**Kick-off memo: heavy-lift quadcopter transport drone**

Our customer rents lifting gear to power-line and mountain-hut crews. It wants a battery quadcopter that carries slung loads where no vehicle can go. Crews bring it in a van, set it up themselves and repair it on site. We plan for 120 a year.

**Flight**
- Cargo is 50 kg on a 10 mm shackle. The hanging point must take 900 N at 30 degrees from vertical.
- It hovers for 7 minutes with full cargo and a fifth of the charge left, and flies for 0.7 h unladen.
- Site noise rules cap the rotors at 4,000 rpm.
- If one motor stops under load, the craft must still come down under control.
- The permit asks for navigation lights and a measured height over ground.

**Energy**
- The customer's depots charge one soft pack: 14 cells, 51.8 V, 28 Ah, 226 x 98 x 156 mm, 7.6 kg. We use that pack; how many is our choice.

**Handling**
- In flight, everything stays inside a 3.2 m circle.
- Folded, it fits 1,000 x 1,000 mm and 850 mm high. Folding takes no tools.
- With the packs out, two people lift it: 30 kg at most.
- Blades and motors are changed on site with hexagon keys.

**Environment**
- It works outdoors in rain and dust, to IP56.
- It lands level without cargo at up to three times its own weight.

**Cost**
- The build cost should stay under 14,000 euros without packs, with tooling spread over three years. Processes and suppliers are open.

## Design

**What 50 kg on a shackle demands**

The mass budget is 23.2 kg plus two packs of 7.6 kg, so 38.4 kg. Metal structure and wiring tend to grow, so I size drives and legs for 43 kg without cargo and 93 kg at take-off. Each arm then lifts 93 x 9.81 / 4 = 228 N in hover.

**Decisions**

1. **Two rotors on each arm.** Four single rotors could be 1,325 mm across in the 3.2 m circle, but a stopped motor would leave its arm without lift. I put an upright and an inverted motor on each arm, with 1,016 mm rotors turning opposite ways. The rotor axes stand 900 mm from the centre, which leaves 900 x √2 - 1,016 = 257 mm between neighbouring discs.

2. **Rotor size and pack count together.** I estimate 315 A in laden hover. Two packs last 56 / 315 x 60 = 10.7 minutes, or 8.5 with a fifth left.
   - 762 mm rotors need about a third more power, which leaves 6.4 minutes. That fails.
   - One pack gives about 5 minutes. That fails too.
   - A third pack raises the hover torque by 8%, to as much as 6.2 N m, and uses up the motors' rating of 6.1.

3. **Direct drive with a thin margin.** Each bought motor set is rated at 6.1 N m, with a peak of 13. Laden hover needs an estimated 5.3 to 5.7 N m. A pair should give about 425 N at 4,000 rpm, or 4 x 425 / 912 = 1.86 g. A gearbox would add eight wearing units. The margin over 5.7 N m is only 7% on an estimate, so torque and heat in hover must be measured before release; above 6.1 N m it needs a stronger motor. The pods lean 3.5 degrees about their arms, neighbours opposite ways, so that thrust can also turn the craft.

4. **Arms that fold down.** An arm reaches 576 mm past its hinge. Swung sideways about an upright pin, the arms would have their latches share the bending from thrust. Folded up, they would have thrust opening the joint. So the pivot lies 36 mm under the tube's axis and the arms fold down.
   - Full thrust gives 425 x 0.507 = 215 N m at the hinge and presses the sleeves' end faces together above the pin.
   - The 8 mm pin then carries at least 215 / 0.064 = 3.4 kN.
   - The latch holds only the arm's weight on the ground: about 4.7 kg at 0.5 m, over 73 mm, is some 320 N, and three times that in a 3 g landing. An eccentric cross pin sets about 600 N of preload. Such a landing exceeds it and parts the faces briefly, so the latch's strength at 960 N must be calculated.

5. **Leg height from the hanging arm.** The arms' axis stands 620 mm over the floor. The pivot is then at 584 mm, and a folded arm's lamp hangs 8 mm clear of the ground. The skids are only 584 mm long, so that lamps and motors swing past them.

6. **Aluminium arms and frame.** Carbon tubes and plates would be lighter and help the endurance. The cost aim decides for 7075 drawn tube and laser-cut 2 mm plate. The 50 x 1.5 mm arm tube sees 425 x 0.686 / 2,690 mm³ = 108 MPa at the root clamp's mouth; I allow 140.

7. **Blades that fold and pull.** At 4,000 rpm a blade pulls an estimated 5.8 kN. An aluminium ferrule in its eye turns on a 12 mm hardened bush, which is seated in both hub and cap. Disc springs set the pivot's friction, which keeps stowed blades along the tube. With 1,920 blades a year, moulded PBT-GF30 beats hand-laid carbon on cost.

8. **Cargo weight past the battery box, not through it.** Two 4 mm hangers stand back to back between the packs and screw to posts in the frame. The 900 N load has 450 N sideways, 45.5 mm below the box floor, which steadies the hangers. Two tongues, 56 mm wide, see 450 x 45.5 / 299 mm³ = 68 MPa.

9. **Packs that slide out.** Each pack is strapped to a sled on the bench and enters from the rear. The door needs only two thumb screws. Without packs, two people can lift the craft.

10. **Legs for a 3 g landing.** Each leg takes 43 x 9.81 x 3 / 4 = 316 N. The 22 x 1 mm tubes splay 22 degrees. Below the cross brace they bend with 316 x sin 22° x 0.386 = 46 N m, which is 138 MPa.

11. **Current inside the arms.** Two 6 AWG leads from each pack reach a heavy-copper board between the plates, at about 158 A a pack in hover. Two 10 AWG wires and a signal cable run to each controller inside the arm tube, with coiled slack beyond the hinge. Limiting the total to 780 A puts 390 A on each battery plug, which is rated at 400 A for 10 s. That holds only if the packs share evenly; the limit must be reset from their measured shares.

12. **Avionics apart from power.** The flight controller sits on soft dampers under the canopy, with two power modules. The compass lies in the nose, away from the packs' leads. A ground radar hangs at the side of the box.

**Making it at 120 a year**
- Laser-cut and bent 5052: box, sleds, hangers, walls. Milled windows are left to the radar shelf.
- Milled 7075: hinges, levers, catches, hubs. Milled 6061: clamps, mounts, sockets, controller covers. Inside corners suit ordinary cutters.
- Turned: motor bases, bells, shafts, bushes, ferrules, lamp housings.
- Injection moulded: blades, leg tees, lamp lenses, all with draft.
- Vacuum formed: the canopy, with 3 degrees of draft.
- Bought: motor sets, controllers, bearings, plugs, packs, avionics, radar and screws.

**Assembly**
1. Fit sockets, antennas, hangers, posts, leg sockets and box sides to the lower plate.
2. Lay the inner tubes in their clamps, stand the walls and close the upper plate. Add the box floor and front, then lower the power board through the hatch.
3. Fit legs, push a wound-up strap onto each from below, then fit braces and skids.
4. Push each finished loom into its inner tube, then thread hinge and outer tube over it. Set the latch.
5. Clamp on the motor mounts; add lamps and controllers.
6. Fit bench-tested motors, then hubs and blades.
7. Plug in the feeds, fit the avionics and close the canopy. Add radar and packs.

**Service**
- A motor comes off whole. With hub and lid removed, four screws are reached through its bell.
- A blade comes off after both M8 pivot screws and the hub cap's four M4 screws, since one cap spans both blades.

**Check against the brief**
- 10 mm shackle: met, the eye is 22 mm across.
- Cargo point, 900 N at 30 degrees: to be tested. The tongues see 68 MPa, but the sideways pull also passes through the thin box, which needs a pull test.
- Laden hover, 7 minutes: to be tested; 8.5 calculated.
- Unladen flight, 0.7 h: missed. Hover time falls with mass to the power 1.5, so the 38.4 kg budget gives 10.7 x (93 / 38.4)^1.5 = 40 minutes, and 43 kg about 34, both with the packs run empty; with a fifth left it's 32 and 27. This is largely the price of aluminium. For 42 minutes with the packs run empty it may weigh 37.3 kg at most, with the arms' straps and the dampers, pack jackets, fuses, winding coat and LEDs asked for below. Carbon tubes and plates of the same sizes would save about 1.8 of their 4.1 kg, which leaves 1.8 - (38.4 - 37.3) = 0.7 kg for those additions. The straps take 0.06 kg; whether the others keep to the rest is still to be checked. Is carbon worth it to you on those terms, or will 34 to 40 minutes do?
- Rotor speed: met with the controllers limited to 4,000 rpm; at full voltage the motors could turn faster.
- One motor out: to be tested. Its partner has torque to spare, but at 4,000 rpm it gives about half a pair's 425 N, a little less than the 228 N of hover. The flight controller is therefore set to idle the opposite arm's motor that turns the partner's way, so that tilt and twist cancel and six rotors carry 912 / 6 = 152 N each; the test must cover their motors' heat at up to 5.7 x 8 / 6 = 7.6 N m.
- Lights: not shown. Each arm has a lamp, but the colour and brightness of its LEDs have yet to be set to the permit.
- Height over ground: met by the ground radar. A slung load echoes in the radar and must be gated out by the sling's length.
- Depot packs: met, two in parallel.
- 3.2 m circle: met, 2,816 mm.
- Folded size: met, about 870 mm square, and 748 mm high with the latch levers standing open.
- Folding without tools: met. No clip holds a folded arm, which could swing out when the craft is carried. A hook-and-loop strap, 20 x 800 mm and wound on each leg in flight, therefore ties the arm to that leg, round its controllers and clear of the blades. The arm's stop is small, so arms are lowered by hand and never dropped. A slipping arm can crush a hand, so each hinge needs a damper, its size and weight still to be worked out.
- Lift without packs: met, 23.2 kg budgeted and 27.8 kg in the heavy case.
- Service with hexagon keys: met for the screws of blades and motors. New blades must come in weighed pairs, and crews need putty and a vibration meter to rebalance a rotor on site.
- IP56: missed at the packs and the motors' windings, else to be tested. The power bay is sealed, but the packs sit in a slotted box. Each pack needs a watertight jacket, and its heat in hover a test. The motors' fans draw outside air through open windings, which need a sealing coat.
- Landing at 3 g: to be tested; 138 MPa calculated in the legs.
- Cost: not costed. Aluminium stock, moulded blades and the formed canopy serve it. Before release, quotes with tooling spread over 360 craft must be held against the 14,000 euros.
- Also open: the blades need a pull test and a whirl test for flutter. The controller branches have no fuses of their own; only packs and module taps do. A chafed feed could catch fire, so each needs a fuse at the power board that opens before its wire overheats; its rating has to be worked out.

The model that follows doesn't have the fuses, dampers, pack jackets, winding coat and lamp LEDs yet. They must be in before we release it. The flight time waits for your answer; if you choose carbon, that must be in too.

design.py (build123d, millimetres) builds the pieces and their assembly, and ends with product, the parts list, where each made piece names the folder of its shop programs. Its other words: bodies: what moves as one, the first standing still; joins: how the copies of a body hold; joints: a tree, each at 0 in the pose drawn; stops: copies that meet at the end of a range; springs: their two ends; cables: drawn only; order: each copy with the way it comes from, and how far; show: about six seconds of the product at work; carries: the load of its use; yearly: how many are made in a year; spec: the ratings, loads, sizes and flows of such a product; drives: what moves each axis; tools: tool points with their payload; balances: it walks, flies, swims or balances; tolerances: datums, sizes and fits that matter, by piece. Part 1 of 4:

FILE: design.py
"""Coaxial transport drone for 50 kg: four folding arms, eight rotors, a battery box and skids."""

import functools
import math

from build123d import *


# Layout. An arm's x runs outward along its tube; the fuselage's x points to the nose. Heights count from the arms' axis.
ARM_HEIGHT = 620
ROTOR_RADIUS = 900  # centre to rotor axis
HINGE_RADIUS = 393
NOSE_BEARING = 225
CANT = 3.5  # motor pods lean about their arms, neighbours opposite ways
AZIMUTHS = [(93, 88), (91, 90), (95, 90), (89, 84)]
CLEAR = {2.5: 2.9, 3: 3.4, 4: 4.5, 5: 5.5, 6: 6.6, 8: 8.4}  # clearance holes
TAPPING_CLEAR, TAPPING_PILOT = 3.9, 2.7  # for 3.5 mm tapping screws
LEAD_IN = 0.5
CLAMP_PLAY, TUBE_PLAY = 0.05, 0.15  # in a split clamp; in a closed seat, which must take the largest drawn tube
CLAMP_GAP = 0.5  # each half of a split clamp stops this short of the tube's axis
CORNER = 6.5  # inside corners of milled outlines

TUBE_D, TUBE_WALL = 50, 1.5
TUBE_SEAT, SLEEVE_SEAT = TUBE_D + CLAMP_PLAY, TUBE_D + TUBE_PLAY
TUBE_START = 80
TUBE_END = 38  # past the rotor axis
BUNG_AT, BUNG_T, BUNG_D, BUNG_SLIT = HINGE_RADIUS - 110, 6, 48, 0.5  # keeps rain that enters at the hinge out of the fuselage
PACK_LEAD_D, POWER_WIRE_D, PHASE_WIRE_D, SIGNAL_WIRE_D, COAX_D = 8.5, 5, 4.5, 2.5, 1.8  # 6, 10 and 12 AWG, a signal cable and RG178
WIRE_CIRCLE, SLACK_FROM, SLACK_L, SLACK_TURNS = 32, HINGE_RADIUS + 45, 240, 2
PAIR_PITCH, SIGNAL_ANGLES = 5.4, (45, 135)  # a controller's two feeds lie side by side, and its signal cable above them
TUBE_PORT = (30, 16)  # a controller's plug comes out through this slot
POD_PIN_X, POD_PIN_D, POD_PIN_L, POD_PIN_HOLE, POD_PIN_GRIP = -28, 4, 8, 4.1, 0.01  # a dowel in each half of the mount clocks the pod to 0.2 degrees

PLATE_T, SHEET_T = 2, 1.5
CORE = 29  # half the room between the plates
DECK = CORE + PLATE_T
PLATE_INSET, PLATE_CORNER = 6, 8  # from the canopy's rim
CLAMP_RADII = (95, 181)
CLAMP_W, CLAMP_T, CLAMP_BOLT_Y = 70, 14, 30
COLLAR_D, COLLAR_L = 56, 26
WALL_L, WALL_WING, WALL_BEND, WALL_SEAM = 174, 33, 45, 0.3  # the wings lap the outer root clamps
TAB_W, TAB_X, TAB_PLAY, TAB_LEAD = 20, 55, 0.2, 1
POST_D, POST_THREAD, POST_CHAMFER = 8, 10, 0.3
HANGER_POST, BOX_POST = (75, 24), (25, 103)
HATCH = (122, 114)  # the power board lifts out through it
GUIDE_D, GUIDE_END_D, GUIDE_THREAD = 10, 8, 10  # a closed guide leads each canopy screw through the power bay
CAPTIVE_L, CAPTIVE_THREAD, CAPTIVE_SHANK = 70, 10, 3
RADAR_PORT, RADAR_PORT_D, RADAR_GROMMET_D = (-22, 124), 10, 14

# Canopy
CANOPY_NOSE, CANOPY_END, CANOPY_HIP, CANOPY_WAIST = 213, (192, 89), (110, 171), 146  # plan at the rim
CANOPY_ROOF = ((8, 86), (38, 76), (90, 66), (200, 43))  # half section, from the ridge outward
FLUTE_R, FLUTE_DEPTH = 8, 1.5  # along the ridge
NOSE_FACET = ((128, 0, 86), (210, 0, 50), (190, 87, 58))
TAIL_FACET = ((-125, 0, 86), (-190, 50, 66), (-190, 0, 66))
CANOPY_DRAFT, CANOPY_T, CANOPY_EDGE = 3, 1.75, 3
NOTCH_W, NOTCH_TOP, NOTCH_FROM = 60, 30, 180
BLOCK_AT, BLOCK_D = (56, 124), 16  # bonded screw blocks
WING_SLOPE = math.atan2(CANOPY_ROOF[2][1] - CANOPY_ROOF[3][1], CANOPY_ROOF[3][0] - CANOPY_ROOF[2][0])
BLOCK_H = CANOPY_ROOF[2][1] - (BLOCK_AT[1] - CANOPY_ROOF[2][0]) * math.tan(WING_SLOPE) - CANOPY_T / math.cos(WING_SLOPE) - DECK
INSERT_D, INSERT_L = 5, 8
GASKET_T, GASKET_INSETS = 4, (3.9, 8.6)

# Avionics and power
TRAY_END, TRAY_SIDE, TRAY_SLOT_X, TRAY_SLOT = (95, 36), (60, 52), 54, (36, 12)
DAMPER_AT, DAMPER_D, DAMPER_H, DAMPER_NECK, DAMPER_LIP, DAMPER_WALL = (68, 36), 14, 12, 7, 10, 1  # all six modes of the tray lie under 19 Hz; unladen, the rotors turn at 30 Hz
TRAY_TOP = DECK + DAMPER_H + PLATE_T
CONTROLLER_SIZE, RADIO_SIZE, RADIO_Y = (84, 44, 16), (50, 26, 14), -37
MODULE_SIZE, MODULE_X = (26, 50, 14), 80  # the two power modules weight the tray's ends against pitching
GNSS_X, GNSS_D, GNSS_H = 155, 50, 14  # the compass lies in the nose, far from the packs' leads
ANTENNA_AT, ANTENNA_D, ANTENNA_L, ANTENNA_FOOT, ANTENNA_STUD = (20, 124), 8, 100, (12, 20), 11
BOARD_T, PDB_T, PDB_W, PDB_CORNER, PDB_HOLE, PDB_HOLE_D, STANDOFF_L = 1.6, 2, 110, 6, 48, 3.2, 8
PDB_TOP = -CORE + STANDOFF_L + PDB_T
FEED_AT, FEED_POLE, FEED_SIZE, FEED_NOSE = (51, 8), 5.5, (22, 12, 11), (18, 8, 8)  # each controller's socket, in its arm's frame
INPUT_HOLE, OUTPUT_HOLE, SOLDER_PLAY, SOLDER_PIN = 6, 3.2, 0.2, 3.5
TERMINAL_X, TERMINAL_PITCH, TERMINAL_SIZE, TERMINAL_THREAD = 10, 20, (10, 10, 9), 7
TERMINAL_PEG, PEG_HOLE = 4, 1.6  # a soldered peg at each corner takes the screw's torque
LUG_L, LUG_PALM, LUG_BARREL, LUG_FOCUS = 28, (11, 2.5), (10, 18), 80  # the lugs point at a place so far astern
TAP_AT = (47, 10)  # two fused taps, one on each side of the middle
INLET_AT, INLET_SIZE, INLET_BOSS, INLET_SCREW_Y, INLET_THREAD = (-150, 40), (24, 60, 20), (18, 32, PLATE_T + 1), 23, 8  # the packs' sockets, under the tail
PLUG_SIZE, PLUG_NOSE = (18, 34, 30), (12, 26, 14)
POLES_Y = {"red": 6, "black": -6}  # plus is on the left in both packs, plugs and sockets

# Arm hinge; x counts from the split face
SLEEVE_D, INNER_L, OUTER_L = 55, 61, 70
SHOULDER_L, WIRE_WAY_D, WIRE_WAY_EDGE = 4, 44, 1
SPINE = 28  # flats along the top and the belly
PIVOT_Z, LEVER_Z = -36, 37
PIVOT_R, LUG_R, LUG_RAMP = 7.5, 7.1, 60
FORK_W, FORK_GAP, FORK_L = 30, 18, 18
KNUCKLE_W, RIB_W, LUG_W = 16, 10, 10.2
INDEX_X, INDEX_HOLE = (-14, 42), 3.2  # a screw in each sleeve clocks its tube, and so sets fold plane and cant
PIVOT_D, BUSH_D, BUSH_FLANGE_D, BUSH_FLANGE_T, BUSH_L, BUSH_CHAMFER = 8, 10, 13, 0.9, 7, 0.3
PINCH_Z, PINCH_BOTTOM, PINCH_L, PINCH_X = -33.5, -37, 24, (7, 16)  # from the tube end of the sleeve
SLIT_W, SLIT_SAW_D, SLIT_Z, SLIT_RUN = 1.5, 63, -53.5, 18
KEEPER_X, KEEPER_TOP, KEEPER_LIP, KEEPER_ROOT = 60, 36, 33.4, 64.5
LATCH_PIN_D, CATCH_PIN_D, PIN_PLAY, BUSH_GRIP = 5, 4, 0.03, 0.03
E_CLIPS, CLIP_PLAY, PIN_HEAD = {5: (4, 9, 0.7), 4: (3.2, 7, 0.6)}, 0.1, 1.2  # DIN 6799: groove, outside, thickness; both pins slide in, and leave the lever unstressed
HOOK_X, HOOK_SLOT_W, HOOK_DRAW, HOOK_CAM, HOOK_MOUTH = 20, 7, 0.03, 3.8, 0.6
HOOK_WALL = HOOK_X + LATCH_PIN_D / 2 - HOOK_DRAW  # drawn so tight, the latch preloads the split faces with about 600 N
HOOK_SEAT_D, HOOK_THROW, HOOK_SET_L, DRIVER_SLOT = 6, 0.25, 4, (1.5, 1.2)  # the hook pin is an eccentric
BRAKE_WASHER, BRAKE_SEAT_D = (10, 5.3, 0.5), 10.5  # DIN 137 M5: it holds the lever wherever it is left
LEVER_W, LEVER_GAP, LEVER_ROOF, LEVER_TOP, LEVER_FORK, LEVER_FORK_R = 20, 10.4, 7.5, 10.5, 6, 3
CATCH_AT, CATCH_W, CATCH_BITE, CATCH_PLAY = (KEEPER_X, 3), 10, 1.6, 0.2
SPRING_X, SPRING_D, SPRING_WIRE, SPRING_L, SPRING_FREE, SPRING_POCKET = 50, 6.5, 0.8, 11, 14.2, 1.5  # 4 N at the thumb tab, 8 N to free the catch
SPRING_POCKET_D = SPRING_D + 0.8
SPRING_SEAT = LEVER_ROOF + SPRING_POCKET - SPRING_L
FOLD, LEVER_SWING, CATCH_SWING = 90, 90, 20

# Motor mount and controller; x counts from the rotor axis
MOUNT_START, MOUNT_STEP, MOUNT_W, MOUNT_TOP = -56, -40, 54, 30
EAR_AT, EAR_L, EAR_TOP, EAR_END = (26, 31.5), 14, 8, 36
WAIST_L, WAIST_Y, WAIST_Z = 24, 22, 17
TONGUE_GAP, TAB_SCREW = 18, (-52, 19)
PILOT_D, BASE_CIRCLE, BASE_THREAD = 36, 56, 7.5
ESC_FROM, ESC_TO, ESC_W, ESC_TOP = -188, -72, 48, 50
ESC_FLOOR = TUBE_D / 2 + PLATE_T
ESC_TAIL, ESC_TAIL_W, ESC_TUBE_SCREW, ESC_PORT = -201, 16, -195, -163
ESC_SCREWS = [(x, y) for x in (-183, -78) for y in (-19.5, 19.5)]
ESC_BEVEL, ESC_BACK, ESC_DROP, ESC_SLOPE = 5, 8, 8, 30
ESC_SEAM_Z, ESC_SEAM_W, ESC_SEAM_DEPTH = 39, 1.5, 0.5  # a groove along each flank
ESC_ROOMS = ((-178, -84, 44, 42), (-175, -88, 36, 46))  # from, to, width, ceiling
ESC_TUNNEL_W, ESC_TUNNEL_H, ESC_THREAD = 23, 12, 7
PHASE_PITCH, PHASE_SIZE, PHASE_NOSE = 7, (10, 22, 14), (7, 19, 6)  # the motor's plug stands in the open between cover and bell
ARM_PLUG_SIZE, ARM_PLUG_NOSE, SOCKET_PLAY = (24, 13, 14), (20, 9, 8), 0.3  # the loom's plug hangs in the tube
FIN_FROM, FIN_PITCH, FIN_GROOVE, FIN_DEPTH, FIN_COUNT = -150, 6, 3, 2, 5

# Motor; heights count from the mount's face
FLANGE_D, FLANGE_T, SPIGOT_L, NECK_D = 76, 4, 3, 42
VENT_CIRCLE, VENT_D = 58, 10
COLUMN_D, COLUMN_TOP, BASE_BORE = 36, 39, 23
BEARING_BORE, BEARING_D, BEARING_W, BEARING_RING = 15, 28, 7, 19.2  # 6902
BEARING_Z = (3, COLUMN_TOP - BEARING_W)
SHAFT_D, BONDED_SEAT = BEARING_BORE + 0.01, BEARING_D + 0.02  # k5 and G7 for the 6902
SNAP_T, SNAP_W, SNAP_GROOVE_D, SNAP_GROOVE_W, SPACER_D = 1.2, 1.75, 29.2, 1.3, 18  # groove for an SB 28 ring
BOND_GAP = 0.06
WAVE_H = 1.4
SHAFT_TO, SHAFT_THREAD, SHAFT_HEAD_D, RELIEF_D, RELIEF_W = 48, 16, 19, 14.4, 1.3
SHAFT_KEY, SHAFT_KEY_L = 8, 8  # a hexagon key holds the shaft against the bell screw
STATOR_D, STATOR_Z, STATOR_H, YOKE_D, SLOTS, COIL_END = 96, 17, 20, 68, 36, 4
BELL_D, RING_BORE, RING_FROM, RING_TO, POLES, AIR_GAP = 106, 102, 15, 46, 42, 0.5
BELL_TOP, BELL_WEB, BELL_UNDER, BELL_BEVEL = 51, 2, 42, 1.5
BELL_BOSS_D, BELL_NOSE_D, BELL_FLOOR, FAN_WAYS, FAN_WAY_W = 40, 19, 48.5, 12, 16
KEY_HOLE_D = 14  # the base's screws go in through the bell
LID_D, LID_T = 100, 0.5
SEAT_SPIGOT_D, SEAT_SPIGOT_L, SEAT_CIRCLE = 18, 3.5, 30  # propeller seat

# Propeller, 40 inch
BLADE_PIVOT, HUB_D, HUB_END_D, HUB_T = 40, 40, 26, 9
HUB_FLATS, HUB_HOLLOW_D, HUB_FLOOR = 30, 22, 5
CAP_T, CAP_BOSS_D, CAP_BOSS = 3, 18, 0.5
EYE_R, EYE_T, EYE_DRAFT, BLADE_BUSH_D, BLADE_PLAY, WASHER_T = 16, 20, 1, 12, 0.2, 0.5
EYE_BORE, EYE_STRAIGHT, FERRULE_L = 20, 5, EYE_T - 0.6  # a ferrule is bonded into the eye, and stays clear of the washers
FERRULE_D, FERRULE_BORE = EYE_BORE - 0.1, BLADE_BUSH_D + 0.1  # before anodising
BUSH_SEAT_D, BUSH_SEAT_L = BLADE_BUSH_D + CLAMP_PLAY, 2
DISC_D, DISC_BORE, DISC_T, DISC_H = 25, 12.2, 0.7, 1  # DIN 2093 C 25, 1.6 high when free: 580 N as fitted
BLADE_Z = HUB_T + WASHER_T + EYE_T / 2
HUB_H = BLADE_Z + EYE_T / 2 + WASHER_T + 2 * DISC_H
# distance from the pivot, leading edge, trailing edge, blade angle, thickness, fullness (1 in the root, 0 in the aerofoil)
BLADE_ROWS = [(-20, 16.3, -16.3, 0, 30, 1), (0, 16.3, -16.3, 0, 29, 1), (14, 16.3, -16.3, 0, 22.5, 0.95), (30, 17, -17.5, 2, 13.5, 0.7), (50, 21, -25, 7, 8.4, 0.4), (75, 26, -34, 12.5, 6.3, 0.25), (100, 29, -42, 16, 6.3, 0.12),
              (130, 31, -48, 17.5, 6.3, 0.04), (160, 30, -46, 16, 6.3, 0), (200, 29, -41, 14, 6.3, 0), (250, 27, -35, 12, 6.1, 0), (305, 25, -28, 10.5, 5.4, 0), (360, 23, -24, 9, 4.2, 0), (410, 21, -21, 8, 3.1, 0),
              (445, 18, -17, 7.5, 2.2, 0), (468, 11, -12, 7, 1.6, 0)]
BLADE_CAMBER, BLADE_EDGE, ROOT_L = 0.015, 0.6, 40
CORE_W, CORE_DRAFT, CORE_SKIN = 2.6, 1, 3.8  # grooves along the pull core the neck out from below
CORES = [((6.5, 11.5), (70, 13.5)), ((13.5, 3.7), (72, 6)), ((13.5, -3.7), (62, -2.5)), ((6.5, -11.5), (50, -11))]
BLADE_FOLD = 114.9  # the root meets the hub's column

# Lamp; heights count from the tube's end
LAMP_D, LAMP_PLUG_L, LAMP_PLUG_D, LAMP_BORE, LAMP_BEZEL = 54, 12, 46.7, 43.5, 8
LAMP_NECK_D, LAMP_FRONT, LAMP_BACK, LAMP_FLOOR, LAMP_ROOM_D, LAMP_PORT_D = 49.6, 18, 7, 15, 40, 10
LAMP_SCREW_Z, SEAL_Z, SEAL_BORE, SEAL_CORD, SEAL_GROOVE_W = 11, 15.5, 47.5, 1.5, 2
LAMP_FLANGE, LAMP_PIN_X, LAMP_PIN_HOLE, LEAD_PLUG_SIZE, LEAD_PLUG_NOSE = (13, 1.5), 1.6, 1, (9, 8, 12), (6, 4.5, 6)  # the lamp's socket and plug
LAMP_BOARD_D, LAMP_BOARD_SCREW, LAMP_BOARD_HOLE = 38, 14, 2.7
LENS_T, LENS_SKIRT, LENS_TOP, LENS_RINGS = 2, 19, 31, (5, 10, 15, 20)

LEG_D, LEG_WALL, LEG_X, LEG_SPLAY = 22, 1, 92, 22
LEG_SEAT, SOCKET_SEAT = LEG_D + CLAMP_PLAY, LEG_D + TUBE_PLAY
SKID_Y, FOAM_D, FOAM_L, FOAM_FROM = 350, 40, 160, 114
SKID_L = 584
LEG_DROP = ARM_HEIGHT - DECK - FOAM_D / 2
LEG_SPAN = LEG_DROP / math.cos(math.radians(LEG_SPLAY))  # along the leg, from the plate to the skid's axis
LEG_TOP_Y = SKID_Y - LEG_DROP * math.tan(math.radians(LEG_SPLAY))
LEG_L, BRACE_L, BRACE_DOWN = 590, 378, 228
ARM_STRAP_AT, ARM_STRAP_D = 460, 45  # 800 mm of strap, wound on the leg in flight; it ties the folded arm to the leg
SOCKET_HEAD, SOCKET_NECK, SOCKET_END, SOCKET_FLOOR, SOCKET_D = (46, 30), 16, 48, 12, 28
SOCKET_SCREW_X, SOCKET_RIB_W, SOCKET_RIB, SOCKET_PINCH, SOCKET_THREAD = 17, 12, 24, (19.5, 41), 11
SOCKET_SAW_D, SOCKET_SAW_AT = 50, (33, 43)
TEE_D, TEE_RUN, TEE_BRANCH, TEE_LUG_AT, TEE_LUG_D, TEE_LUG_H, TEE_BOSS_H, TEE_RIB = 27, 42, 38, (16.5, 30), 8.4, 8, 14.5, 3.5
TEE_DRAFT = 0.02  # slope of the end faces

# Battery box
BOX_X, BOX_Y, BOX_BOTTOM, BOX_FLOOR, BOX_SIDE_TOP, BOX_END_TOP = 118, 114, -226, -210, -110, -36
BEND_R, BOX_FLANGE, STRAP_W, STRAP_FLANGE = 1.5, 22, 80, 17.5
SIDE_Y = BOX_Y - SHEET_T  # outer face of a side
SIDE_X = BOX_X - 3.5
END_TAB_Y, END_TAB_W, END_TAB_TOP = 22.5, 12, -31.5  # tabs in the hangers' flanges keep the box from swaying
BOX_SCREW_X, BOX_SCREW_Z, CLINCH_HOLE = 104.5, (-219.5, -122), 5.4
END_SLOT_PITCH, END_SLOT_Z, END_SLOT = 35, (-170, -98), (54, 11)
SIDE_SLOT_X, SIDE_SLOT_Z, SIDE_SLOT = (18, 56, 86), -166, (60, 8)
FLOOR_LIP_Y, FLOOR_WINDOW, FLOOR_WINDOW_AT = 105, (56, 60), (70, 55)
DOOR_FLANGE, DOOR_PLAY, DOOR_SCREW_Y, DOOR_NOTCH, DOOR_DROP, DOOR_SWING = 9, 0.3, 55, (26, -120), 8, 5  # the rear end swings out and drops off without tools
HANGER_T, HANGER_R, HANGER_TOP, HANGER_FLANGE, HANGER_TONGUE, HANGER_NECK = 4, 5, 170, 34, 56, -170
HANGER_REACH, HANGER_RELIEF = 124, 2  # the flange runs on to the box's ends
CARGO_Z, CARGO_EYE_D, HANGER_BOLT = -246, 22, (16, -232)  # the eye takes a 10 mm shackle
PACK_SIZE, PACK_Y, PACK_LEAD_Z, PACK_HANDLE, PAD_T, PAD_SIZE = (226, 98, 156), 56.5, -105, (2.5, 90, 20), 3, (210, 78)
BELT_X, BELT_W, BELT_T, BELT_SPAN = 70, 20, 1.5, 80  # two straps tie a pack to its sled
SLED_L, SLED_W, SLED_H, SLED_WINDOW, SLED_WINDOW_PITCH = 232, 104, 6, (52, 56), 72
SLED_TONGUE_Y, SLED_TONGUE_L, SLED_PLAY = 30, 5, 0.4
ROOF_SIZE, ROOF_Y, ROOF_HOLE_D = (216, 46, 8), 58, 11  # foam over each pack stands 3 proud of the bolts' heads, and leaves it 6 to swell
SHELF_X, SHELF_W, SHELF_END, SHELF_Z, SHELF_SCREW_PITCH = -20, 50, 212, (-150, -110), 28
RADAR_Y, RADAR_SIZE, RADAR_SCREW_PITCH, RADAR_MARGIN = 172, (36, 56, 38), 28, 1

LOW = (Align.CENTER, Align.CENTER, Align.MIN)
HIGH = (Align.CENTER, Align.CENTER, Align.MAX)


def quad(x, y):
    """A place and its three mirror images."""
    return [(x, y), (-x, y), (-x, -y), (x, -y)]


def outline(*corners):
    """A face through corners (x, y), or (x, y, radius) where a corner is rounded."""
    points, ends = [Vector(c[0], c[1]) for c in corners], []
    for k, corner in enumerate(corners):
        here = points[k]
        back, ahead = (points[k - 1] - here).normalized(), (points[(k + 1) % len(points)] - here).normalized()
        half, radius = math.radians(back.get_angle(ahead)) / 2, corner[2] if len(corner) > 2 else 0
        run = radius / math.tan(half)
        ends.append((here + back * run, radius and here + (back + ahead).normalized() * (radius / math.sin(half) - radius), here + ahead * run))
    with BuildSketch() as face:
        with BuildLine():
            for k, (start, middle, end) in enumerate(ends):
                if (start - ends[k - 1][2]).length > 1e-6:
                    Line(ends[k - 1][2], start)
                if start != end:
                    ThreePointArc(start, middle, end)
        make_face()
    return face.sketch


def on_circle(sketch, diameter):
    """The vertices of a sketch at which a straight edge runs into the circle about its origin."""
    return [v for v in sketch.vertices() if abs(math.hypot(v.X, v.Y) - diameter / 2) < 1e-4 and min(abs(v.X), abs(v.Y)) > 1e-4]


def turned(*corners):
    """A solid of revolution about z through corners (radius, z)."""
    with BuildPart() as solid:
        with BuildSketch(Plane.XZ):
            Polygon(*corners, align=None)
        revolve(axis=Axis.Z)
    return solid.part


def ring(outer, inner, length):
    with BuildPart() as solid:
        with BuildSketch():
            Circle(outer / 2)
            Circle(inner / 2, mode=Mode.SUBTRACT)
        extrude(amount=length)
    return solid.part


def angle_section(along, down, thickness, radius):
    """A bent edge: its outer corner at the origin, one leg toward -x and one toward -y."""
    return outline((-along, 0), (-along, -thickness), (-thickness, -thickness, radius), (-thickness, -down), (0, -down), (0, 0, radius + thickness))


def channel_section(width, depth, thickness, radius):
    """A bent channel: its back on y = 0, its legs toward -y."""
    out, inner = width / 2, width / 2 - thickness
    return outline((-out, -depth), (-inner, -depth), (-inner, -thickness, radius), (inner, -thickness, radius), (inner, -depth), (out, -depth), (out, 0, radius + thickness), (-out, 0, radius + thickness))


# Canopy
def canopy_plan(inset):
    (end_x, end_y), (hip_x, hip_y) = CANOPY_END, CANOPY_HIP
    with BuildSketch() as plan:
        with BuildLine():
            Polyline((hip_x, -hip_y), (end_x, -end_y), (CANOPY_NOSE, 0), (end_x, end_y), (hip_x, hip_y))
            ThreePointArc((hip_x, hip_y), (0, CANOPY_WAIST), (-hip_x, hip_y))
            Polyline((-hip_x, hip_y), (-end_x, end_y), (-end_x, -end_y), (-hip_x, -hip_y))
            ThreePointArc((-hip_x, -hip_y), (0, -CANOPY_WAIST), (hip_x, -hip_y))
        make_face()
        offset(amount=-inset, kind=Kind.INTERSECTION)
    return plan.sketch


def rounded_plan(inset, radius):
    with BuildSketch() as plan:
        add(canopy_plan(inset))
        fillet(plan.vertices(), radius)
    return plan.sketch


def facet(corners, sink):
    """The plane through three corners, sunk into the canopy."""
    a, b, c = map(Vector, corners)
    normal = (b - a).cross(c - a).normalized()
    return Plane(a, z_dir=normal if normal.Z > 0 else -normal).offset(-sink)


@functools.cache
def canopy_body(wall, below=10):
    """The canopy's solid form, less a wall all round; it runs on below the rim."""
    sink, slope = CANOPY_T + CANOPY_EDGE, math.tan(math.radians(CANOPY_DRAFT))
    half, foot = CANOPY_ROOF[-1][0], -CORE - 2 * below
    with BuildPart() as core:
        with BuildSketch(Plane.XY.offset(foot)):
            add(canopy_plan(sink - 2 * below * slope))
        extrude(amount=CANOPY_ROOF[0][1] - foot, taper=CANOPY_DRAFT)
        with BuildSketch(Plane.YZ):
            Polygon((-half, 2 * foot), (half, 2 * foot), *CANOPY_ROOF[::-1], *[(-y, z) for y, z in CANOPY_ROOF], align=None)
            offset(amount=-sink, kind=Kind.INTERSECTION)
        extrude(amount=2 * CANOPY_NOSE, both=True, mode=Mode.INTERSECT)
        for corners in (NOSE_FACET, [(x, -y, z) for x, y, z in NOSE_FACET], TAIL_FACET):
            split(bisect_by=facet(corners, sink), keep=Keep.BOTTOM)
    with BuildPart() as body:
        add(Solid(core.solid().offset_3d([], sink - wall, kind=Kind.ARC).wrapped))
        split(bisect_by=Plane.XY.offset(-CORE - below), keep=Keep.TOP)
        with Locations((0, 0, CANOPY_ROOF[0][1] - FLUTE_DEPTH + FLUTE_R)):
            Cylinder(FLUTE_R + wall, 2 * CANOPY_NOSE, rotation=(0, 90, 0), mode=Mode.SUBTRACT)
    return body.part


def make_canopy():
    with BuildPart() as canopy:
        add(canopy_body(0))
        split(bisect_by=Plane.XY.offset(-CORE), keep=Keep.TOP)
        add(canopy_body(CANOPY_T), mode=Mode.SUBTRACT)
        with BuildSketch(Plane.XY.offset(NOTCH_TOP)):
            with PolarLocations(NOTCH_FROM, 4, 45):
                Rectangle(NOTCH_W, NOTCH_W, align=(Align.MIN, Align.CENTER))
        extrude(amount=-2 * NOTCH_TOP, mode=Mode.SUBTRACT)
    return canopy.part


def blade_point(row, along, side):
    """A point of a blade's section: along runs from the leading edge (0) to the trailing edge (1); side is 1 on the back, -1 on the face, 0 on the camber line."""
    x, lead, trail, angle, thick, full = row
    chord = lead - trail
    aerofoil = 3.25 * math.sqrt(along) * (1 - along) ** 1.7  # thickest at 23% of the chord, with its mass at 37%
    root = (1 - abs(2 * along - 1) ** 3) ** (1 / 3)
    camber = 4 * BLADE_CAMBER * chord * along * (1 - along) * min(angle / 8, 1)
    y = lead - along * chord
    half = (thick * (full * root + (1 - full) * aerofoil) + BLADE_EDGE * along**2) / 2
    return Vector(x, y, y * math.tan(math.radians(angle)) + camber + side * half)


def blade_section(row):
    steps = [math.sin(math.pi / 2 * k / 10) ** 2 for k in range(11)]
    points = [blade_point(row, s, 1) for s in steps[::-1]] + [blade_point(row, s, -1) for s in steps[1:]]
    return Wire([Edge.make_spline(points, parameters=list(range(len(points)))), Edge.make_line(points[-1], points[0])])


@functools.cache
def blade_form():
    """It turns anticlockwise, seen from above. The root is trimmed to a round eye with two flat faces."""
    with BuildPart() as eye:
        with BuildSketch():
            add(outline((-EYE_R, -EYE_R, EYE_R), (EYE_STRAIGHT, -EYE_R), (ROOT_L, -ROOT_L), (ROOT_L, ROOT_L), (EYE_STRAIGHT, EYE_R), (-EYE_R, EYE_R, EYE_R)))
        extrude(amount=EYE_T / 2, taper=EYE_DRAFT)
        mirror(about=Plane.XY)
    with BuildPart() as waste:
        Box(2 * ROOT_L - 2, 4 * ROOT_L, 2 * EYE_T)
        add(eye, mode=Mode.SUBTRACT)
    with BuildPart() as form:
        add(Solid.make_loft([blade_section(row) for row in BLADE_ROWS]))
        add(waste, mode=Mode.SUBTRACT)
    return form.part


@functools.cache
def blade_cores():
    with BuildPart() as cores:
        with BuildSketch(Plane.XY.offset(EYE_T / 2)):
            for (x0, y0), (x1, y1) in CORES:
                SlotCenterPoint(((x0 + x1) / 2, (y0 + y1) / 2), (x1, y1), CORE_W)
        extrude(amount=-EYE_T - 1, taper=-CORE_DRAFT)
        add(Pos(0, 0, -CORE_SKIN) * blade_form(), mode=Mode.INTERSECT)
    return cores.part


@functools.cache
def make_upper_blade():
    """It pulls 5.8 kN at 4,000 rpm. That is 56 MPa at the bore's flank even if the ferrule's bond lets go, against 135 at break; laden hover gives 25.

    Blades are weighed and fitted in pairs within 0.2 g, and each rotor is balanced with putty in the bell's recess.
    """
    with BuildPart() as solid:
        add(blade_form())
        add(blade_cores(), mode=Mode.SUBTRACT)
        Cylinder(EYE_BORE / 2, 2 * EYE_T, mode=Mode.SUBTRACT)
    return solid.part


def make_lower_blade():
    with BuildPart() as solid:
        mirror(make_upper_blade(), about=Plane.XZ)
    return solid.part


def make_canopy_block():
    """Bonded under the canopy's wing, which falls toward +y."""
    with BuildPart() as block:
        Cylinder(BLOCK_D / 2, 2 * BLOCK_H, align=LOW)
        split(bisect_by=Plane((0, 0, BLOCK_H), z_dir=(0, math.sin(WING_SLOPE), math.cos(WING_SLOPE))), keep=Keep.BOTTOM)
        Cylinder(INSERT_D / 2, INSERT_L + 4, align=LOW, mode=Mode.SUBTRACT)
    return block.part


def make_gasket():
    with BuildPart() as gasket:
        with BuildSketch():
            add(rounded_plan(GASKET_INSETS[0], CANOPY_EDGE))
            add(rounded_plan(GASKET_INSETS[1], CANOPY_EDGE), mode=Mode.SUBTRACT)
        extrude(amount=GASKET_T)
    return gasket.part


# Centre frame
def polar(radius, across, bearing):
    """A place in an arm's frame, seen in the fuselage's."""
    place = Vector(radius, across).rotate(Axis.Z, bearing)
    return place.X, place.Y


DIAGONALS = (45, 135, 225, 315)
CLAMP_BOLTS = [polar(r, y, a) for a in DIAGONALS for r in CLAMP_RADII for y in (-CLAMP_BOLT_Y, CLAMP_BOLT_Y)] + [polar(CLAMP_RADII[0], 0, a) for a in DIAGONALS]
POSTS = quad(*HANGER_POST) + quad(*BOX_POST)
SOCKET_SCREWS = quad(LEG_X - SOCKET_SCREW_X, LEG_TOP_Y) + quad(LEG_X + SOCKET_SCREW_X, LEG_TOP_Y)
INLETS = [(INLET_AT[0], side * INLET_AT[1]) for side in (1, -1)]
INLET_SCREWS = [(x, y + way * INLET_SCREW_Y) for x, y in INLETS for way in (1, -1)]
ANTENNAS = quad(*ANTENNA_AT)[::2]
WALL_MITRE = SHEET_T * math.tan(math.radians(WALL_BEND / 2))
WALL_SIDE = (CLAMP_W / 2 + WALL_SEAM) * math.sqrt(2) + WALL_L / 2 + WALL_MITRE + SHEET_T  # the face toward which its wings are bent
WALL_END = (CLAMP_RADII[1] + CLAMP_T / 2 + WALL_SEAM) * math.sqrt(2) - WALL_L / 2
WALLS = [Rot(0, 0, a) * place for a in (0, 180) for place in (Pos(0, WALL_SIDE), Pos(WALL_END, 0) * Rot(0, 0, 90))]
FEEDS = [Rot(0, 0, a) * Pos(FEED_AT[0], side * FEED_AT[1]) for a in DIAGONALS for side in (1, -1)]
PACK_LEADS = [(side, colour) for side in (1, -1) for colour in POLES_Y]  # from left to right
TERMINALS = [(TERMINAL_X, (1.5 - n) * TERMINAL_PITCH) for n in range(4)]
PEGS = quad(TERMINAL_PEG, TERMINAL_PEG)


def holes(places, diameter):
    with BuildSketch() as circles:
        with Locations(*places):
            Circle(diameter / 2)
    return circles.sketch


def centre_plate():
    """What both plates share: the outline, the bolt holes and the slots of the walls."""
    with BuildSketch() as plate:
        add(rounded_plan(PLATE_INSET, PLATE_CORNER))
        add(holes(CLAMP_BOLTS, CLEAR[5]), mode=Mode.SUBTRACT)
        add(holes(POSTS, CLEAR[4]), mode=Mode.SUBTRACT)
        add(holes(quad(*BLOCK_AT), GUIDE_END_D + TAB_PLAY), mode=Mode.SUBTRACT)
        with Locations(*WALLS), Locations((-TAB_X, -SHEET_T / 2), (TAB_X, -SHEET_T / 2)):
            Rectangle(TAB_W + 4 * TAB_PLAY, SHEET_T + 2.5 * TAB_PLAY, mode=Mode.SUBTRACT)
    return plate.sketch


def make_lower_plate():
    with BuildPart() as plate:
        with BuildSketch():
            add(centre_plate())
            for places, diameter in ((SOCKET_SCREWS, CLEAR[5]), (INLET_SCREWS, CLEAR[4]), (quad(PDB_HOLE, PDB_HOLE), CLEAR[3]), ([RADAR_PORT], RADAR_PORT_D), (ANTENNAS, CLEAR[6])):
                add(holes(places, diameter), mode=Mode.SUBTRACT)
            with Locations(*INLETS):
                RectangleRounded(INLET_BOSS[0] + 2 * TAB_PLAY, INLET_BOSS[1] + 2 * TAB_PLAY, 3, mode=Mode.SUBTRACT)
        extrude(amount=PLATE_T)
    return plate.part


def make_upper_plate():
    with BuildPart() as plate:
        with BuildSketch():
            add(centre_plate())
            RectangleRounded(*HATCH, PLATE_CORNER, mode=Mode.SUBTRACT)
            add(holes(quad(*DAMPER_AT), DAMPER_NECK), mode=Mode.SUBTRACT)
        extrude(amount=PLATE_T)
    return plate.part


WALL_H = 2 * CORE - TAB_PLAY


def wall_tabs():
    """Two pairs of tabs, in x and z, with their corners cut for a lead-in."""
    with BuildSketch() as tabs:
        with Locations((-TAB_X, 0), (TAB_X, 0)):
            Rectangle(TAB_W, 2 * DECK - 2 * TAB_PLAY)
        chamfer(tabs.vertices(), TAB_LEAD)
    return tabs.sketch


def make_wall():
    """Its wings are bent toward +y. A bead of silicone seals it to both plates and to the clamps, and the clamps to the tubes."""
    tip = Vector(WALL_L / 2, 0) + Vector(WALL_WING, 0).rotate(Axis.Z, WALL_BEND)
    back = tip + Vector(0, -SHEET_T).rotate(Axis.Z, WALL_BEND)
    half = [(WALL_L / 2 + WALL_MITRE, -SHEET_T, BEND_R + SHEET_T), (back.X, back.Y, 0), (tip.X, tip.Y, 0), (WALL_L / 2, 0, BEND_R)]
    with BuildPart() as wall:
        extrude(outline(*half, *[(-x, y, r) for x, y, r in half[::-1]]), amount=WALL_H / 2, both=True)
        extrude(Plane.XZ * wall_tabs(), amount=SHEET_T, dir=(0, -1, 0))
    return wall.part


def make_post():
    with BuildPart() as post:
        Cylinder(POST_D / 2, 2 * CORE, align=LOW)
        chamfer(post.edges().filter_by(GeomType.CIRCLE), POST_CHAMFER)
        with Locations((0, 0, 0), (0, 0, 2 * CORE - POST_THREAD)):
            Cylinder(4 / 2, POST_THREAD, align=LOW, mode=Mode.SUBTRACT)
    return post.part


GUIDE_L = DECK + CORE + PLATE_T - TAB_PLAY


def make_screw_guide():
    """Sealed into both plates. The canopy screw is wound through its tapped foot once, and then hangs in it."""
    with BuildPart() as guide:
        Cylinder(GUIDE_END_D / 2, GUIDE_L, align=LOW)
        chamfer(guide.edges().filter_by(GeomType.CIRCLE), POST_CHAMFER)
        with Locations((0, 0, PLATE_T)):
            Cylinder(GUIDE_D / 2, 2 * CORE, align=LOW)
        Cylinder(4 / 2, GUIDE_THREAD, align=LOW, mode=Mode.SUBTRACT)
        with Locations((0, 0, GUIDE_THREAD)):
            Cylinder(CLEAR[5] / 2, GUIDE_L, align=LOW, mode=Mode.SUBTRACT)
    return guide.part


def clamp_half(collar, bolts):
    """A block between the plates, with a collar of that length."""
    with BuildPart() as clamp:
        Box(CLAMP_T, CLAMP_W, CORE, align=LOW)
        with BuildSketch(Plane.YZ.offset(-CLAMP_T / 2)):
            Circle(COLLAR_D / 2)
        extrude(amount=CLAMP_T + collar)
        with BuildSketch(Plane.YZ):
            Circle(TUBE_SEAT / 2)
        extrude(amount=CLAMP_T + collar, both=True, mode=Mode.SUBTRACT)
        split(bisect_by=Plane.XY.offset(CLAMP_GAP), keep=Keep.TOP)
        with Locations(*[(0, y, CORE) for y in bolts]):
            Hole(CLEAR[5] / 2)
    return clamp.part


ROOT_CLAMP, END_CLAMP = (COLLAR_L, (-CLAMP_BOLT_Y, CLAMP_BOLT_Y)), (0, (-CLAMP_BOLT_Y, 0, CLAMP_BOLT_Y))


def make_root_clamp():
    """One half; its collar reaches out through the canopy."""
    return clamp_half(*ROOT_CLAMP)


def make_end_clamp():
    """One half of the clamp on the tube's inner end; its middle bolt pins the tube."""
    return clamp_half(*END_CLAMP)


def make_tray():
    with BuildPart() as tray:
        with BuildSketch():
            add(outline(*[(way_x * x, way_y * y, PLATE_CORNER) for way_x, way_y in quad(1, 1) for x, y in (TRAY_END, TRAY_SIDE)[::way_x * way_y]]))
            add(holes(quad(*DAMPER_AT), DAMPER_NECK), mode=Mode.SUBTRACT)
            with Locations((-TRAY_SLOT_X, 0), (TRAY_SLOT_X, 0)):
                SlotOverall(*TRAY_SLOT, rotation=90, mode=Mode.SUBTRACT)
        extrude(amount=PLATE_T)
    return tray.part


def make_power_board():
    with BuildPart() as board:
        with BuildSketch():
            RectangleRounded(PDB_W, PDB_W, PDB_CORNER)
            add(holes(quad(PDB_HOLE, PDB_HOLE), PDB_HOLE_D), mode=Mode.SUBTRACT)
            add(holes(TERMINALS, INPUT_HOLE), mode=Mode.SUBTRACT)
            with Locations(*TERMINALS):
                add(holes(PEGS, PEG_HOLE), mode=Mode.SUBTRACT)
            with Locations(*FEEDS), GridLocations(2 * FEED_POLE, 0, 2, 1):
                Circle(OUTPUT_HOLE / 2, mode=Mode.SUBTRACT)
        extrude(amount=PDB_T)
    return board.part


# Tubes, along x
def tube(diameter, wall, start, end, cross_holes=(), wall_holes=()):
    """Holes are (x, diameter, direction): cross holes pass both walls, wall holes one."""
    with BuildPart() as length:
        with BuildSketch(Plane.YZ.offset(start)):
            Circle(diameter / 2)
            Circle(diameter / 2 - wall, mode=Mode.SUBTRACT)
        extrude(amount=end - start)
        for x, hole, way in cross_holes:
            with Locations(Plane((x, 0, 0), z_dir=way)):
                Cylinder(hole / 2, 2 * diameter, mode=Mode.SUBTRACT)
        for x, hole, way in wall_holes:
            with Locations(Plane((x, 0, 0), z_dir=way)):
                Cylinder(hole / 2, diameter, align=LOW, mode=Mode.SUBTRACT)
    return length.part


UP, ACROSS = (0, 0, 1), (0, 1, 0)
# diameter, wall, start, end, holes
INNER_TUBE = (TUBE_D, TUBE_WALL, TUBE_START, HINGE_RADIUS - SHOULDER_L, [(CLAMP_RADII[0], CLEAR[5], UP), (HINGE_RADIUS + INDEX_X[0], INDEX_HOLE, UP)])
CANT_HOLES = [(HINGE_RADIUS + INDEX_X[1] - ROTOR_RADIUS, INDEX_HOLE, (0, math.sin(math.radians(CANT)), side * math.cos(math.radians(CANT)))) for side in (1, -1)]  # turned over, the tube leans its pod the other way
OUTER_TUBE = (TUBE_D, TUBE_WALL, HINGE_RADIUS + SHOULDER_L - ROTOR_RADIUS, TUBE_END, [(POD_PIN_X, POD_PIN_HOLE, UP), (ESC_TUBE_SCREW, 3, UP)], CANT_HOLES)
LEG = (LEG_D, LEG_WALL, SOCKET_FLOOR, SOCKET_FLOOR + LEG_L, [(BRACE_DOWN, CLEAR[3], UP)])
BRACE_PIN = LEG_TOP_Y + BRACE_DOWN * math.sin(math.radians(LEG_SPLAY)) - TEE_LUG_AT[1]
BRACE = (LEG_D, LEG_WALL, -BRACE_L / 2, BRACE_L / 2, [(-BRACE_PIN, CLEAR[3], ACROSS), (BRACE_PIN, CLEAR[3], ACROSS)])
SKID = (LEG_D, LEG_WALL, -SKID_L / 2, SKID_L / 2, [(-LEG_X, CLEAR[3], ACROSS), (LEG_X, CLEAR[3], ACROSS)])
SKID_SLEEVE = (FOAM_D, (FOAM_D - LEG_D) / 2, FOAM_FROM, FOAM_FROM + FOAM_L, [])


def make_inner_tube():
    return tube(*INNER_TUBE)


def make_outer_tube():
    with BuildPart() as arm:
        add(tube(*OUTER_TUBE))
        with BuildSketch():
            with Locations((ESC_PORT, 0)):
                SlotOverall(*TUBE_PORT)
        extrude(amount=TUBE_D, both=True, mode=Mode.SUBTRACT)
    return arm.part


PAIR_ANGLE = math.degrees(math.asin(PAIR_PITCH / WIRE_CIRCLE))


def make_cable_bung():
    """The arm's finished loom is laid into its slits on the bench. It goes into the tube with the loom, and the tube squeezes the slits shut."""
    with BuildPart() as bung:
        with BuildSketch():
            Circle(BUNG_D / 2)
            with PolarLocations(WIRE_CIRCLE / 2, 2):
                SlotCenterToCenter(PAIR_PITCH, POWER_WIRE_D, rotation=90, mode=Mode.SUBTRACT)
            add(holes([polar(WIRE_CIRCLE / 2, 0, a) for a in SIGNAL_ANGLES], SIGNAL_WIRE_D), mode=Mode.SUBTRACT)
            with Locations(*[Rot(0, 0, a) * Pos(WIRE_CIRCLE / 2, 0) for a in (0, 180, *SIGNAL_ANGLES)]):
                Rectangle(BUNG_D / 2, BUNG_SLIT, align=(Align.MIN, Align.CENTER), mode=Mode.SUBTRACT)
        extrude(amount=BUNG_T)
    return bung.part


def make_leg():
    return tube(*LEG)


def make_brace():
    return tube(*BRACE)


def make_skid():
    return tube(*SKID)


def make_skid_sleeve():
    return tube(*SKID_SLEEVE)


# Arm hinge
def sleeve_section(top_w, bottom_w):
    """The sleeve seen along the tube, with the ribs that its lugs are cut from."""
    with BuildSketch() as section:
        Circle(SLEEVE_D / 2)
        if top_w:
            Rectangle(top_w, LEVER_Z + LEVER_ROOF, align=(Align.CENTER, Align.MIN))
        Rectangle(bottom_w, PIVOT_R - PIVOT_Z, align=(Align.CENTER, Align.MAX))
        fillet(on_circle(section, SLEEVE_D), CORNER)
    return section.sketch


def lug_corners(x, z, way, radius):
    """Root and crest of the ramp that leads up to a lug round (x, z), on its side toward way."""
    ramp, side = math.radians(LUG_RAMP), math.copysign(1, z)
    foot = (radius + (abs(z) - SPINE) * math.cos(ramp)) / math.sin(ramp)
    return [(x + way * foot, side * SPINE, CORNER), (x + way * radius * math.tan(ramp / 2), z + side * radius, radius)]


def pinch_corners(end, way):
    """The pinch lug, from the sleeve's end at x = end toward way."""
    return [(end, PINCH_BOTTOM, 3), (end + way * (PINCH_L - 3), PINCH_BOTTOM, 3), (end + way * (PINCH_L + 5), -SPINE, CORNER)]


def nose_corners(z, radius):
    """A lug's round nose, which stands out past the split face."""
    side = math.copysign(1, z)
    return [(radius, z + side * radius, radius), (radius, z - side * radius / 3), (radius / 3, z - side * radius), (0, z - side * radius)]


def inner_hinge_profile():
    """The upper lug has a square corner, on which the lever rests, 3 degrees down, while the arm hangs."""
    nose = [(0, LEVER_Z - LUG_R), (LUG_R / 3, LEVER_Z - LUG_R), (PIVOT_R, LEVER_Z - LUG_R / 3), (PIVOT_R, LEVER_Z + LUG_R)]
    return outline((-INNER_L, SPINE), *pinch_corners(-INNER_L, 1), *lug_corners(0, PIVOT_Z, -1, PIVOT_R), *nose_corners(PIVOT_Z, PIVOT_R), *nose, *lug_corners(0, LEVER_Z, -1, LUG_R)[::-1])


HEEL = -SPINE - PIVOT_Z  # it meets the inner sleeve's belly when the arm hangs


def outer_hinge_profile():
    cove = (KEEPER_LIP - SPINE) / 2
    knuckle = [*[(-x, z) for x, z in nose_corners(PIVOT_Z, PIVOT_R)[:0:-1]], (-HEEL, PIVOT_Z - 1), (-HEEL, PIVOT_Z - PIVOT_R), *lug_corners(0, PIVOT_Z, 1, PIVOT_R)[::-1]]
    keeper = [(OUTER_L, KEEPER_TOP, 1), (KEEPER_X, KEEPER_TOP, 1), (KEEPER_X, KEEPER_LIP), (KEEPER_ROOT, KEEPER_LIP, cove), (KEEPER_ROOT, SPINE, cove)]
    return outline((0, SPINE), *knuckle, *pinch_corners(OUTER_L, -1)[::-1], *keeper, *lug_corners(HOOK_X, LEVER_Z, 1, LEVER_ROOF), *lug_corners(HOOK_X, LEVER_Z, -1, LEVER_ROOF)[::-1])


def sleeve_room(end, way):
    """What is cut out of a sleeve whose tube enters at x = end, heading toward way: seat, wire way, slit and pinch holes."""
    length, seat, bore = abs(end), SLEEVE_SEAT / 2, WIRE_WAY_D / 2
    with BuildPart() as room:
        with Locations(Plane((end, 0, 0), x_dir=(0, 1, 0), z_dir=(way, 0, 0))):
            add(turned((0, 0), (seat + LEAD_IN, 0), (seat, LEAD_IN), (seat, length - SHOULDER_L), (bore, length - SHOULDER_L), (bore, length - WIRE_WAY_EDGE), (bore + WIRE_WAY_EDGE, length), (0, length)))
        with BuildSketch(Plane.XZ):
            with Locations((end, SLIT_Z)):
                SlotCenterToCenter(2 * SLIT_RUN, SLIT_SAW_D)
        extrude(amount=SLIT_W / 2, both=True)
        for y, diameter in ((1, CLEAR[3]), (-1, 3)):
            with BuildSketch(Plane.XZ):
                add(holes([(end + way * x, PINCH_Z) for x in PINCH_X], diameter))
            extrude(amount=y * KNUCKLE_W / 2)
    return room.part

def make_inner_hinge():
    with BuildPart() as hinge:
        extrude(Plane.YZ.offset(-INNER_L) * sleeve_section(0, KNUCKLE_W), amount=INNER_L - FORK_L, dir=(1, 0, 0))
        extrude(Plane.YZ.offset(-FORK_L) * sleeve_section(LEVER_W, FORK_W), amount=FORK_L + PIVOT_R, dir=(1, 0, 0))
        extrude(Plane.XZ * inner_hinge_profile(), amount=SLEEVE_D, both=True, mode=Mode.INTERSECT)
        with Locations((0, 0, -SPINE)):
            Box(2 * FORK_L, FORK_GAP, SPINE, align=HIGH, mode=Mode.SUBTRACT)
        with Locations((0, -LUG_W, SPINE), (0, LUG_W, SPINE)):  # the lever's heel lands on these ledges
            Box(2 * FORK_L, LUG_W, SPINE, align=LOW, mode=Mode.SUBTRACT)
        with Locations(Plane((0, -LUG_W / 2, LEVER_Z), z_dir=ACROSS)):
            Cylinder(BRAKE_SEAT_D / 2, BRAKE_WASHER[2], align=LOW, mode=Mode.SUBTRACT)
        with Locations((INDEX_X[0], 0, 0)):
            Cylinder(3 / 2, SPINE, align=HIGH, mode=Mode.SUBTRACT)
        add(sleeve_room(-INNER_L, 1), mode=Mode.SUBTRACT)
        with BuildSketch(Plane.XZ):
            add(holes([(0, PIVOT_Z)], PIVOT_D + PIN_PLAY))
            add(holes([(0, LEVER_Z)], LATCH_PIN_D + PIN_PLAY))
        extrude(amount=FORK_W, both=True, mode=Mode.SUBTRACT)
    return hinge.part


def make_outer_hinge():
    with BuildPart() as hinge:
        extrude(Plane.YZ * sleeve_section(RIB_W, KNUCKLE_W), amount=OUTER_L, both=True)
        extrude(Plane.XZ * outer_hinge_profile(), amount=SLEEVE_D, both=True, mode=Mode.INTERSECT)
        add(sleeve_room(OUTER_L, -1), mode=Mode.SUBTRACT)
        with BuildSketch(Plane.XZ):
            add(holes([(0, PIVOT_Z)], BUSH_D - BUSH_GRIP))  # the bushes are pressed in
            add(holes([(HOOK_X, LEVER_Z + HOOK_THROW)], HOOK_SEAT_D))
        extrude(amount=KNUCKLE_W, both=True, mode=Mode.SUBTRACT)
        with Locations((INDEX_X[1], 0, 0), (HOOK_X, 0, LEVER_Z)):
            Cylinder(3 / 2, SPINE, align=LOW, mode=Mode.SUBTRACT)
    return hinge.part


HOOK_BODY_D, HOOK_BODY_L = HOOK_SEAT_D - PIN_PLAY, RIB_W - 0.2


def make_hook_pin():
    """An eccentric: it is turned by its slot until the lever shuts with 60 N, and locked by a set screw. That takes up play and wear."""
    with BuildPart() as pin:
        Cylinder(LATCH_PIN_D / 2, LEVER_W)
        chamfer(pin.edges().filter_by(GeomType.CIRCLE), POST_CHAMFER)
        with Locations((HOOK_THROW, 0)):
            Cylinder(HOOK_BODY_D / 2, HOOK_BODY_L)
        with Locations((0, 0, LEVER_W / 2)):
            Box(LEVER_W, *DRIVER_SLOT, align=HIGH, mode=Mode.SUBTRACT)
    return pin.part


BUSH_BORE = PIVOT_D + PIN_PLAY + BUSH_GRIP  # it closes as the bush is pressed in


def make_hinge_bush():
    bore, shank, flange = BUSH_BORE / 2, BUSH_D / 2, BUSH_FLANGE_D / 2
    return turned((bore, BUSH_FLANGE_T), (flange, BUSH_FLANGE_T), (flange, 0), (shank, 0), (shank, BUSH_CHAMFER - BUSH_L), (shank - BUSH_CHAMFER, -BUSH_L), (bore, -BUSH_L))


def make_lever():
    """A channel about its pivot. The straight walls of its slots are cams that draw the arm tight and end at dead centre, so the arm's weight can't lift it."""
    heel, tail, cheek, waist, back = SPINE - LEVER_Z, OUTER_L, -5, 4.5, HOOK_WALL - HOOK_SLOT_W
    with BuildPart() as lever:
        with BuildSketch(Plane.XZ):
            add(outline((heel, LEVER_TOP), (heel, 3), (-4, cheek, 2), (HOOK_X + 8, cheek, 2), (HOOK_X + 12, waist, 3.5), (CATCH_AT[0] - 9, waist, 3.5), (CATCH_AT[0] - 4, -1.5, 3), (CATCH_AT[0] + 4, -1.5, 3), (tail, 6), (tail, LEVER_TOP, 2)))
            add(outline((back, cheek), (HOOK_WALL + HOOK_MOUTH, cheek), (HOOK_WALL, -HOOK_CAM), (HOOK_WALL, HOOK_CAM, HOOK_SLOT_W / 2), (back, HOOK_CAM, HOOK_SLOT_W / 2)), mode=Mode.SUBTRACT)
            Circle((LATCH_PIN_D + PIN_PLAY) / 2, mode=Mode.SUBTRACT)
            add(holes([CATCH_AT], CATCH_PIN_D + PIN_PLAY), mode=Mode.SUBTRACT)
        extrude(amount=LEVER_W / 2, both=True)
        with Locations((0, 0, LEVER_ROOF)):
            Box(2 * tail, LEVER_GAP, LEVER_W, align=HIGH, mode=Mode.SUBTRACT)
        with BuildSketch(Plane.XY.offset(LEVER_ROOF)):
            with Locations((LEVER_FORK, 0)):
                RectangleRounded(-3 * heel, LEVER_GAP, LEVER_FORK_R, align=(Align.MAX, Align.CENTER))
        extrude(amount=LEVER_TOP, mode=Mode.SUBTRACT)
        with Locations((SPRING_X, 0, LEVER_ROOF)):
            Cylinder(SPRING_POCKET_D / 2, SPRING_POCKET, align=LOW, mode=Mode.SUBTRACT)
    return lever.part


def make_catch():
    """A rocker about its pin: spring seat and stop horn in front, thumb tab behind, and a toe that slides under the keeper's lip.

    The pin stands over the lip's edge, so a pull on the lever can't turn the catch open.
    """
    roof, seat, toe = LEVER_ROOF - CATCH_AT[1], SPRING_SEAT - CATCH_AT[1], KEEPER_LIP - LEVER_Z - CATCH_AT[1] - CATCH_PLAY
    swing, front = math.radians(CATCH_SWING), 17.7
    tip = (roof - front * math.sin(swing)) / math.cos(swing)
    horn = [(-front, -7.5, 2), (-front, tip), (-14.9, tip), (-14.9, seat, 1.6), (-5.1, seat, 1.6), (-5.1, -0.5), (-2, 4, 3)]
    tab = [(6, roof), (13, roof, 3), (21, -1, 3), (25, -1, 3), (30, 2, 0.8), (31, 0, 0.8), (26, -3.5, 3), (20, -3.5, 3), (12, 0.5, 2)]
    hook = [(4.6, 0.5, 1.6), (3.6, -2.6, 2), (-1.9, -3.9, 1.6), (-1.9, toe, 1.6), (CATCH_BITE, toe), (CATCH_BITE, -8.4), (-1, -11, 1), (-6, -11, 2), (-8, -7.5, 2)]
    with BuildPart() as catch:
        with BuildSketch(Plane.XZ):
            add(outline(*horn, *tab, *hook))
            Circle((CATCH_PIN_D + PIN_PLAY) / 2, mode=Mode.SUBTRACT)
        extrude(amount=CATCH_W / 2, both=True)
    return catch.part


def make_catch_spring():
    return ring(SPRING_D, SPRING_D - 2 * SPRING_WIRE, SPRING_L)


# Motor mount and controller
BASE_SCREWS = [polar(BASE_CIRCLE / 2, 0, a) for a in DIAGONALS]
ESC_CREST = ESC_TO - ESC_DROP / math.tan(math.radians(ESC_SLOPE))
PILOT_BORE = PILOT_D + CLAMP_PLAY
TAB_SCREWS = [(TAB_SCREW[0], -TAB_SCREW[1]), TAB_SCREW]


def make_mount():
    """One half of the clamp on the tube's end. Its ears on +y are drilled and those on -y tapped, so two halves screw into each other."""
    ear_x, ear_y = EAR_AT
    with BuildPart() as mount:
        with Locations((MOUNT_START, 0, 0)):
            Box(TUBE_END - MOUNT_START, MOUNT_W, MOUNT_TOP, align=(Align.MIN, Align.CENTER, Align.MIN))
        with BuildSketch():
            for x, y in quad(ear_x, MOUNT_W / 2):
                with Locations(Location((x, 0, 0), (0, 0, 0 if y > 0 else 180))):
                    wall, half = abs(y), EAR_L / 2
                    add(outline((-half - 4, wall - 1), (half + 4, wall - 1), (half + 4, wall), (half, wall, 4), (half, EAR_END, 4), (-half, EAR_END, 4), (-half, wall, 4), (-half - 4, wall)))
        extrude(amount=EAR_TOP)
        with BuildSketch(Plane.XY.offset(WAIST_Z)):
            with Locations((0, -WAIST_Y - WAIST_L / 2), (0, WAIST_Y + WAIST_L / 2)):
                RectangleRounded(WAIST_L, WAIST_L, 4.5)
        extrude(amount=MOUNT_TOP, mode=Mode.SUBTRACT)
        with Locations((MOUNT_STEP, 0, TUBE_D / 2)):  # the controller's tab lies on this step
            Box(MOUNT_W, MOUNT_W, MOUNT_TOP, align=(Align.MAX, Align.CENTER, Align.MIN), mode=Mode.SUBTRACT)
        with BuildSketch():
            Circle(PILOT_BORE / 2)
            with Locations((MOUNT_STEP, 0)):
                RectangleRounded(MOUNT_W, TONGUE_GAP, 4.5, align=(Align.MAX, Align.CENTER))
            add(holes(TAB_SCREWS + [(-ear_x, -ear_y), (ear_x, -ear_y)], 4))
            add(holes([(-ear_x, ear_y), (ear_x, ear_y)], CLEAR[4]))
            add(holes([(POD_PIN_X, 0)], POD_PIN_D - POD_PIN_GRIP))
        extrude(amount=MOUNT_TOP, mode=Mode.SUBTRACT)
        with Locations(*[(x, y, MOUNT_TOP) for x, y in BASE_SCREWS]):
            Cylinder(4 / 2, BASE_THREAD, align=HIGH, mode=Mode.SUBTRACT)
        with BuildSketch(Plane.YZ):
            Circle(TUBE_SEAT / 2)
        extrude(amount=-MOUNT_START, both=True, mode=Mode.SUBTRACT)
        split(bisect_by=Plane.XY.offset(CLAMP_GAP), keep=Keep.TOP)
    return mount.part


def make_controller_plate():
    side, tail, front = ESC_W / 2, ESC_TAIL_W / 2, MOUNT_STEP - 1
    half = [(front, side, 3), (ESC_FROM, side, 2), (ESC_FROM, tail, 2), (ESC_TAIL, tail, 5)]
    with BuildPart() as plate:
        with BuildSketch():
            add(outline(*half, *[(x, -y, r) for x, y, r in half[::-1]]))
            for places, diameter in ((TAB_SCREWS, CLEAR[4]), (ESC_SCREWS, CLEAR[3]), ([(ESC_TUBE_SCREW, 0)], INDEX_HOLE)):
                add(holes(places, diameter), mode=Mode.SUBTRACT)
            with Locations((ESC_PORT, 0)):
                RectangleRounded(*(side + 2 * SOCKET_PLAY for side in ARM_PLUG_SIZE[:2]), 2, mode=Mode.SUBTRACT)
        extrude(amount=PLATE_T)
    return plate.part
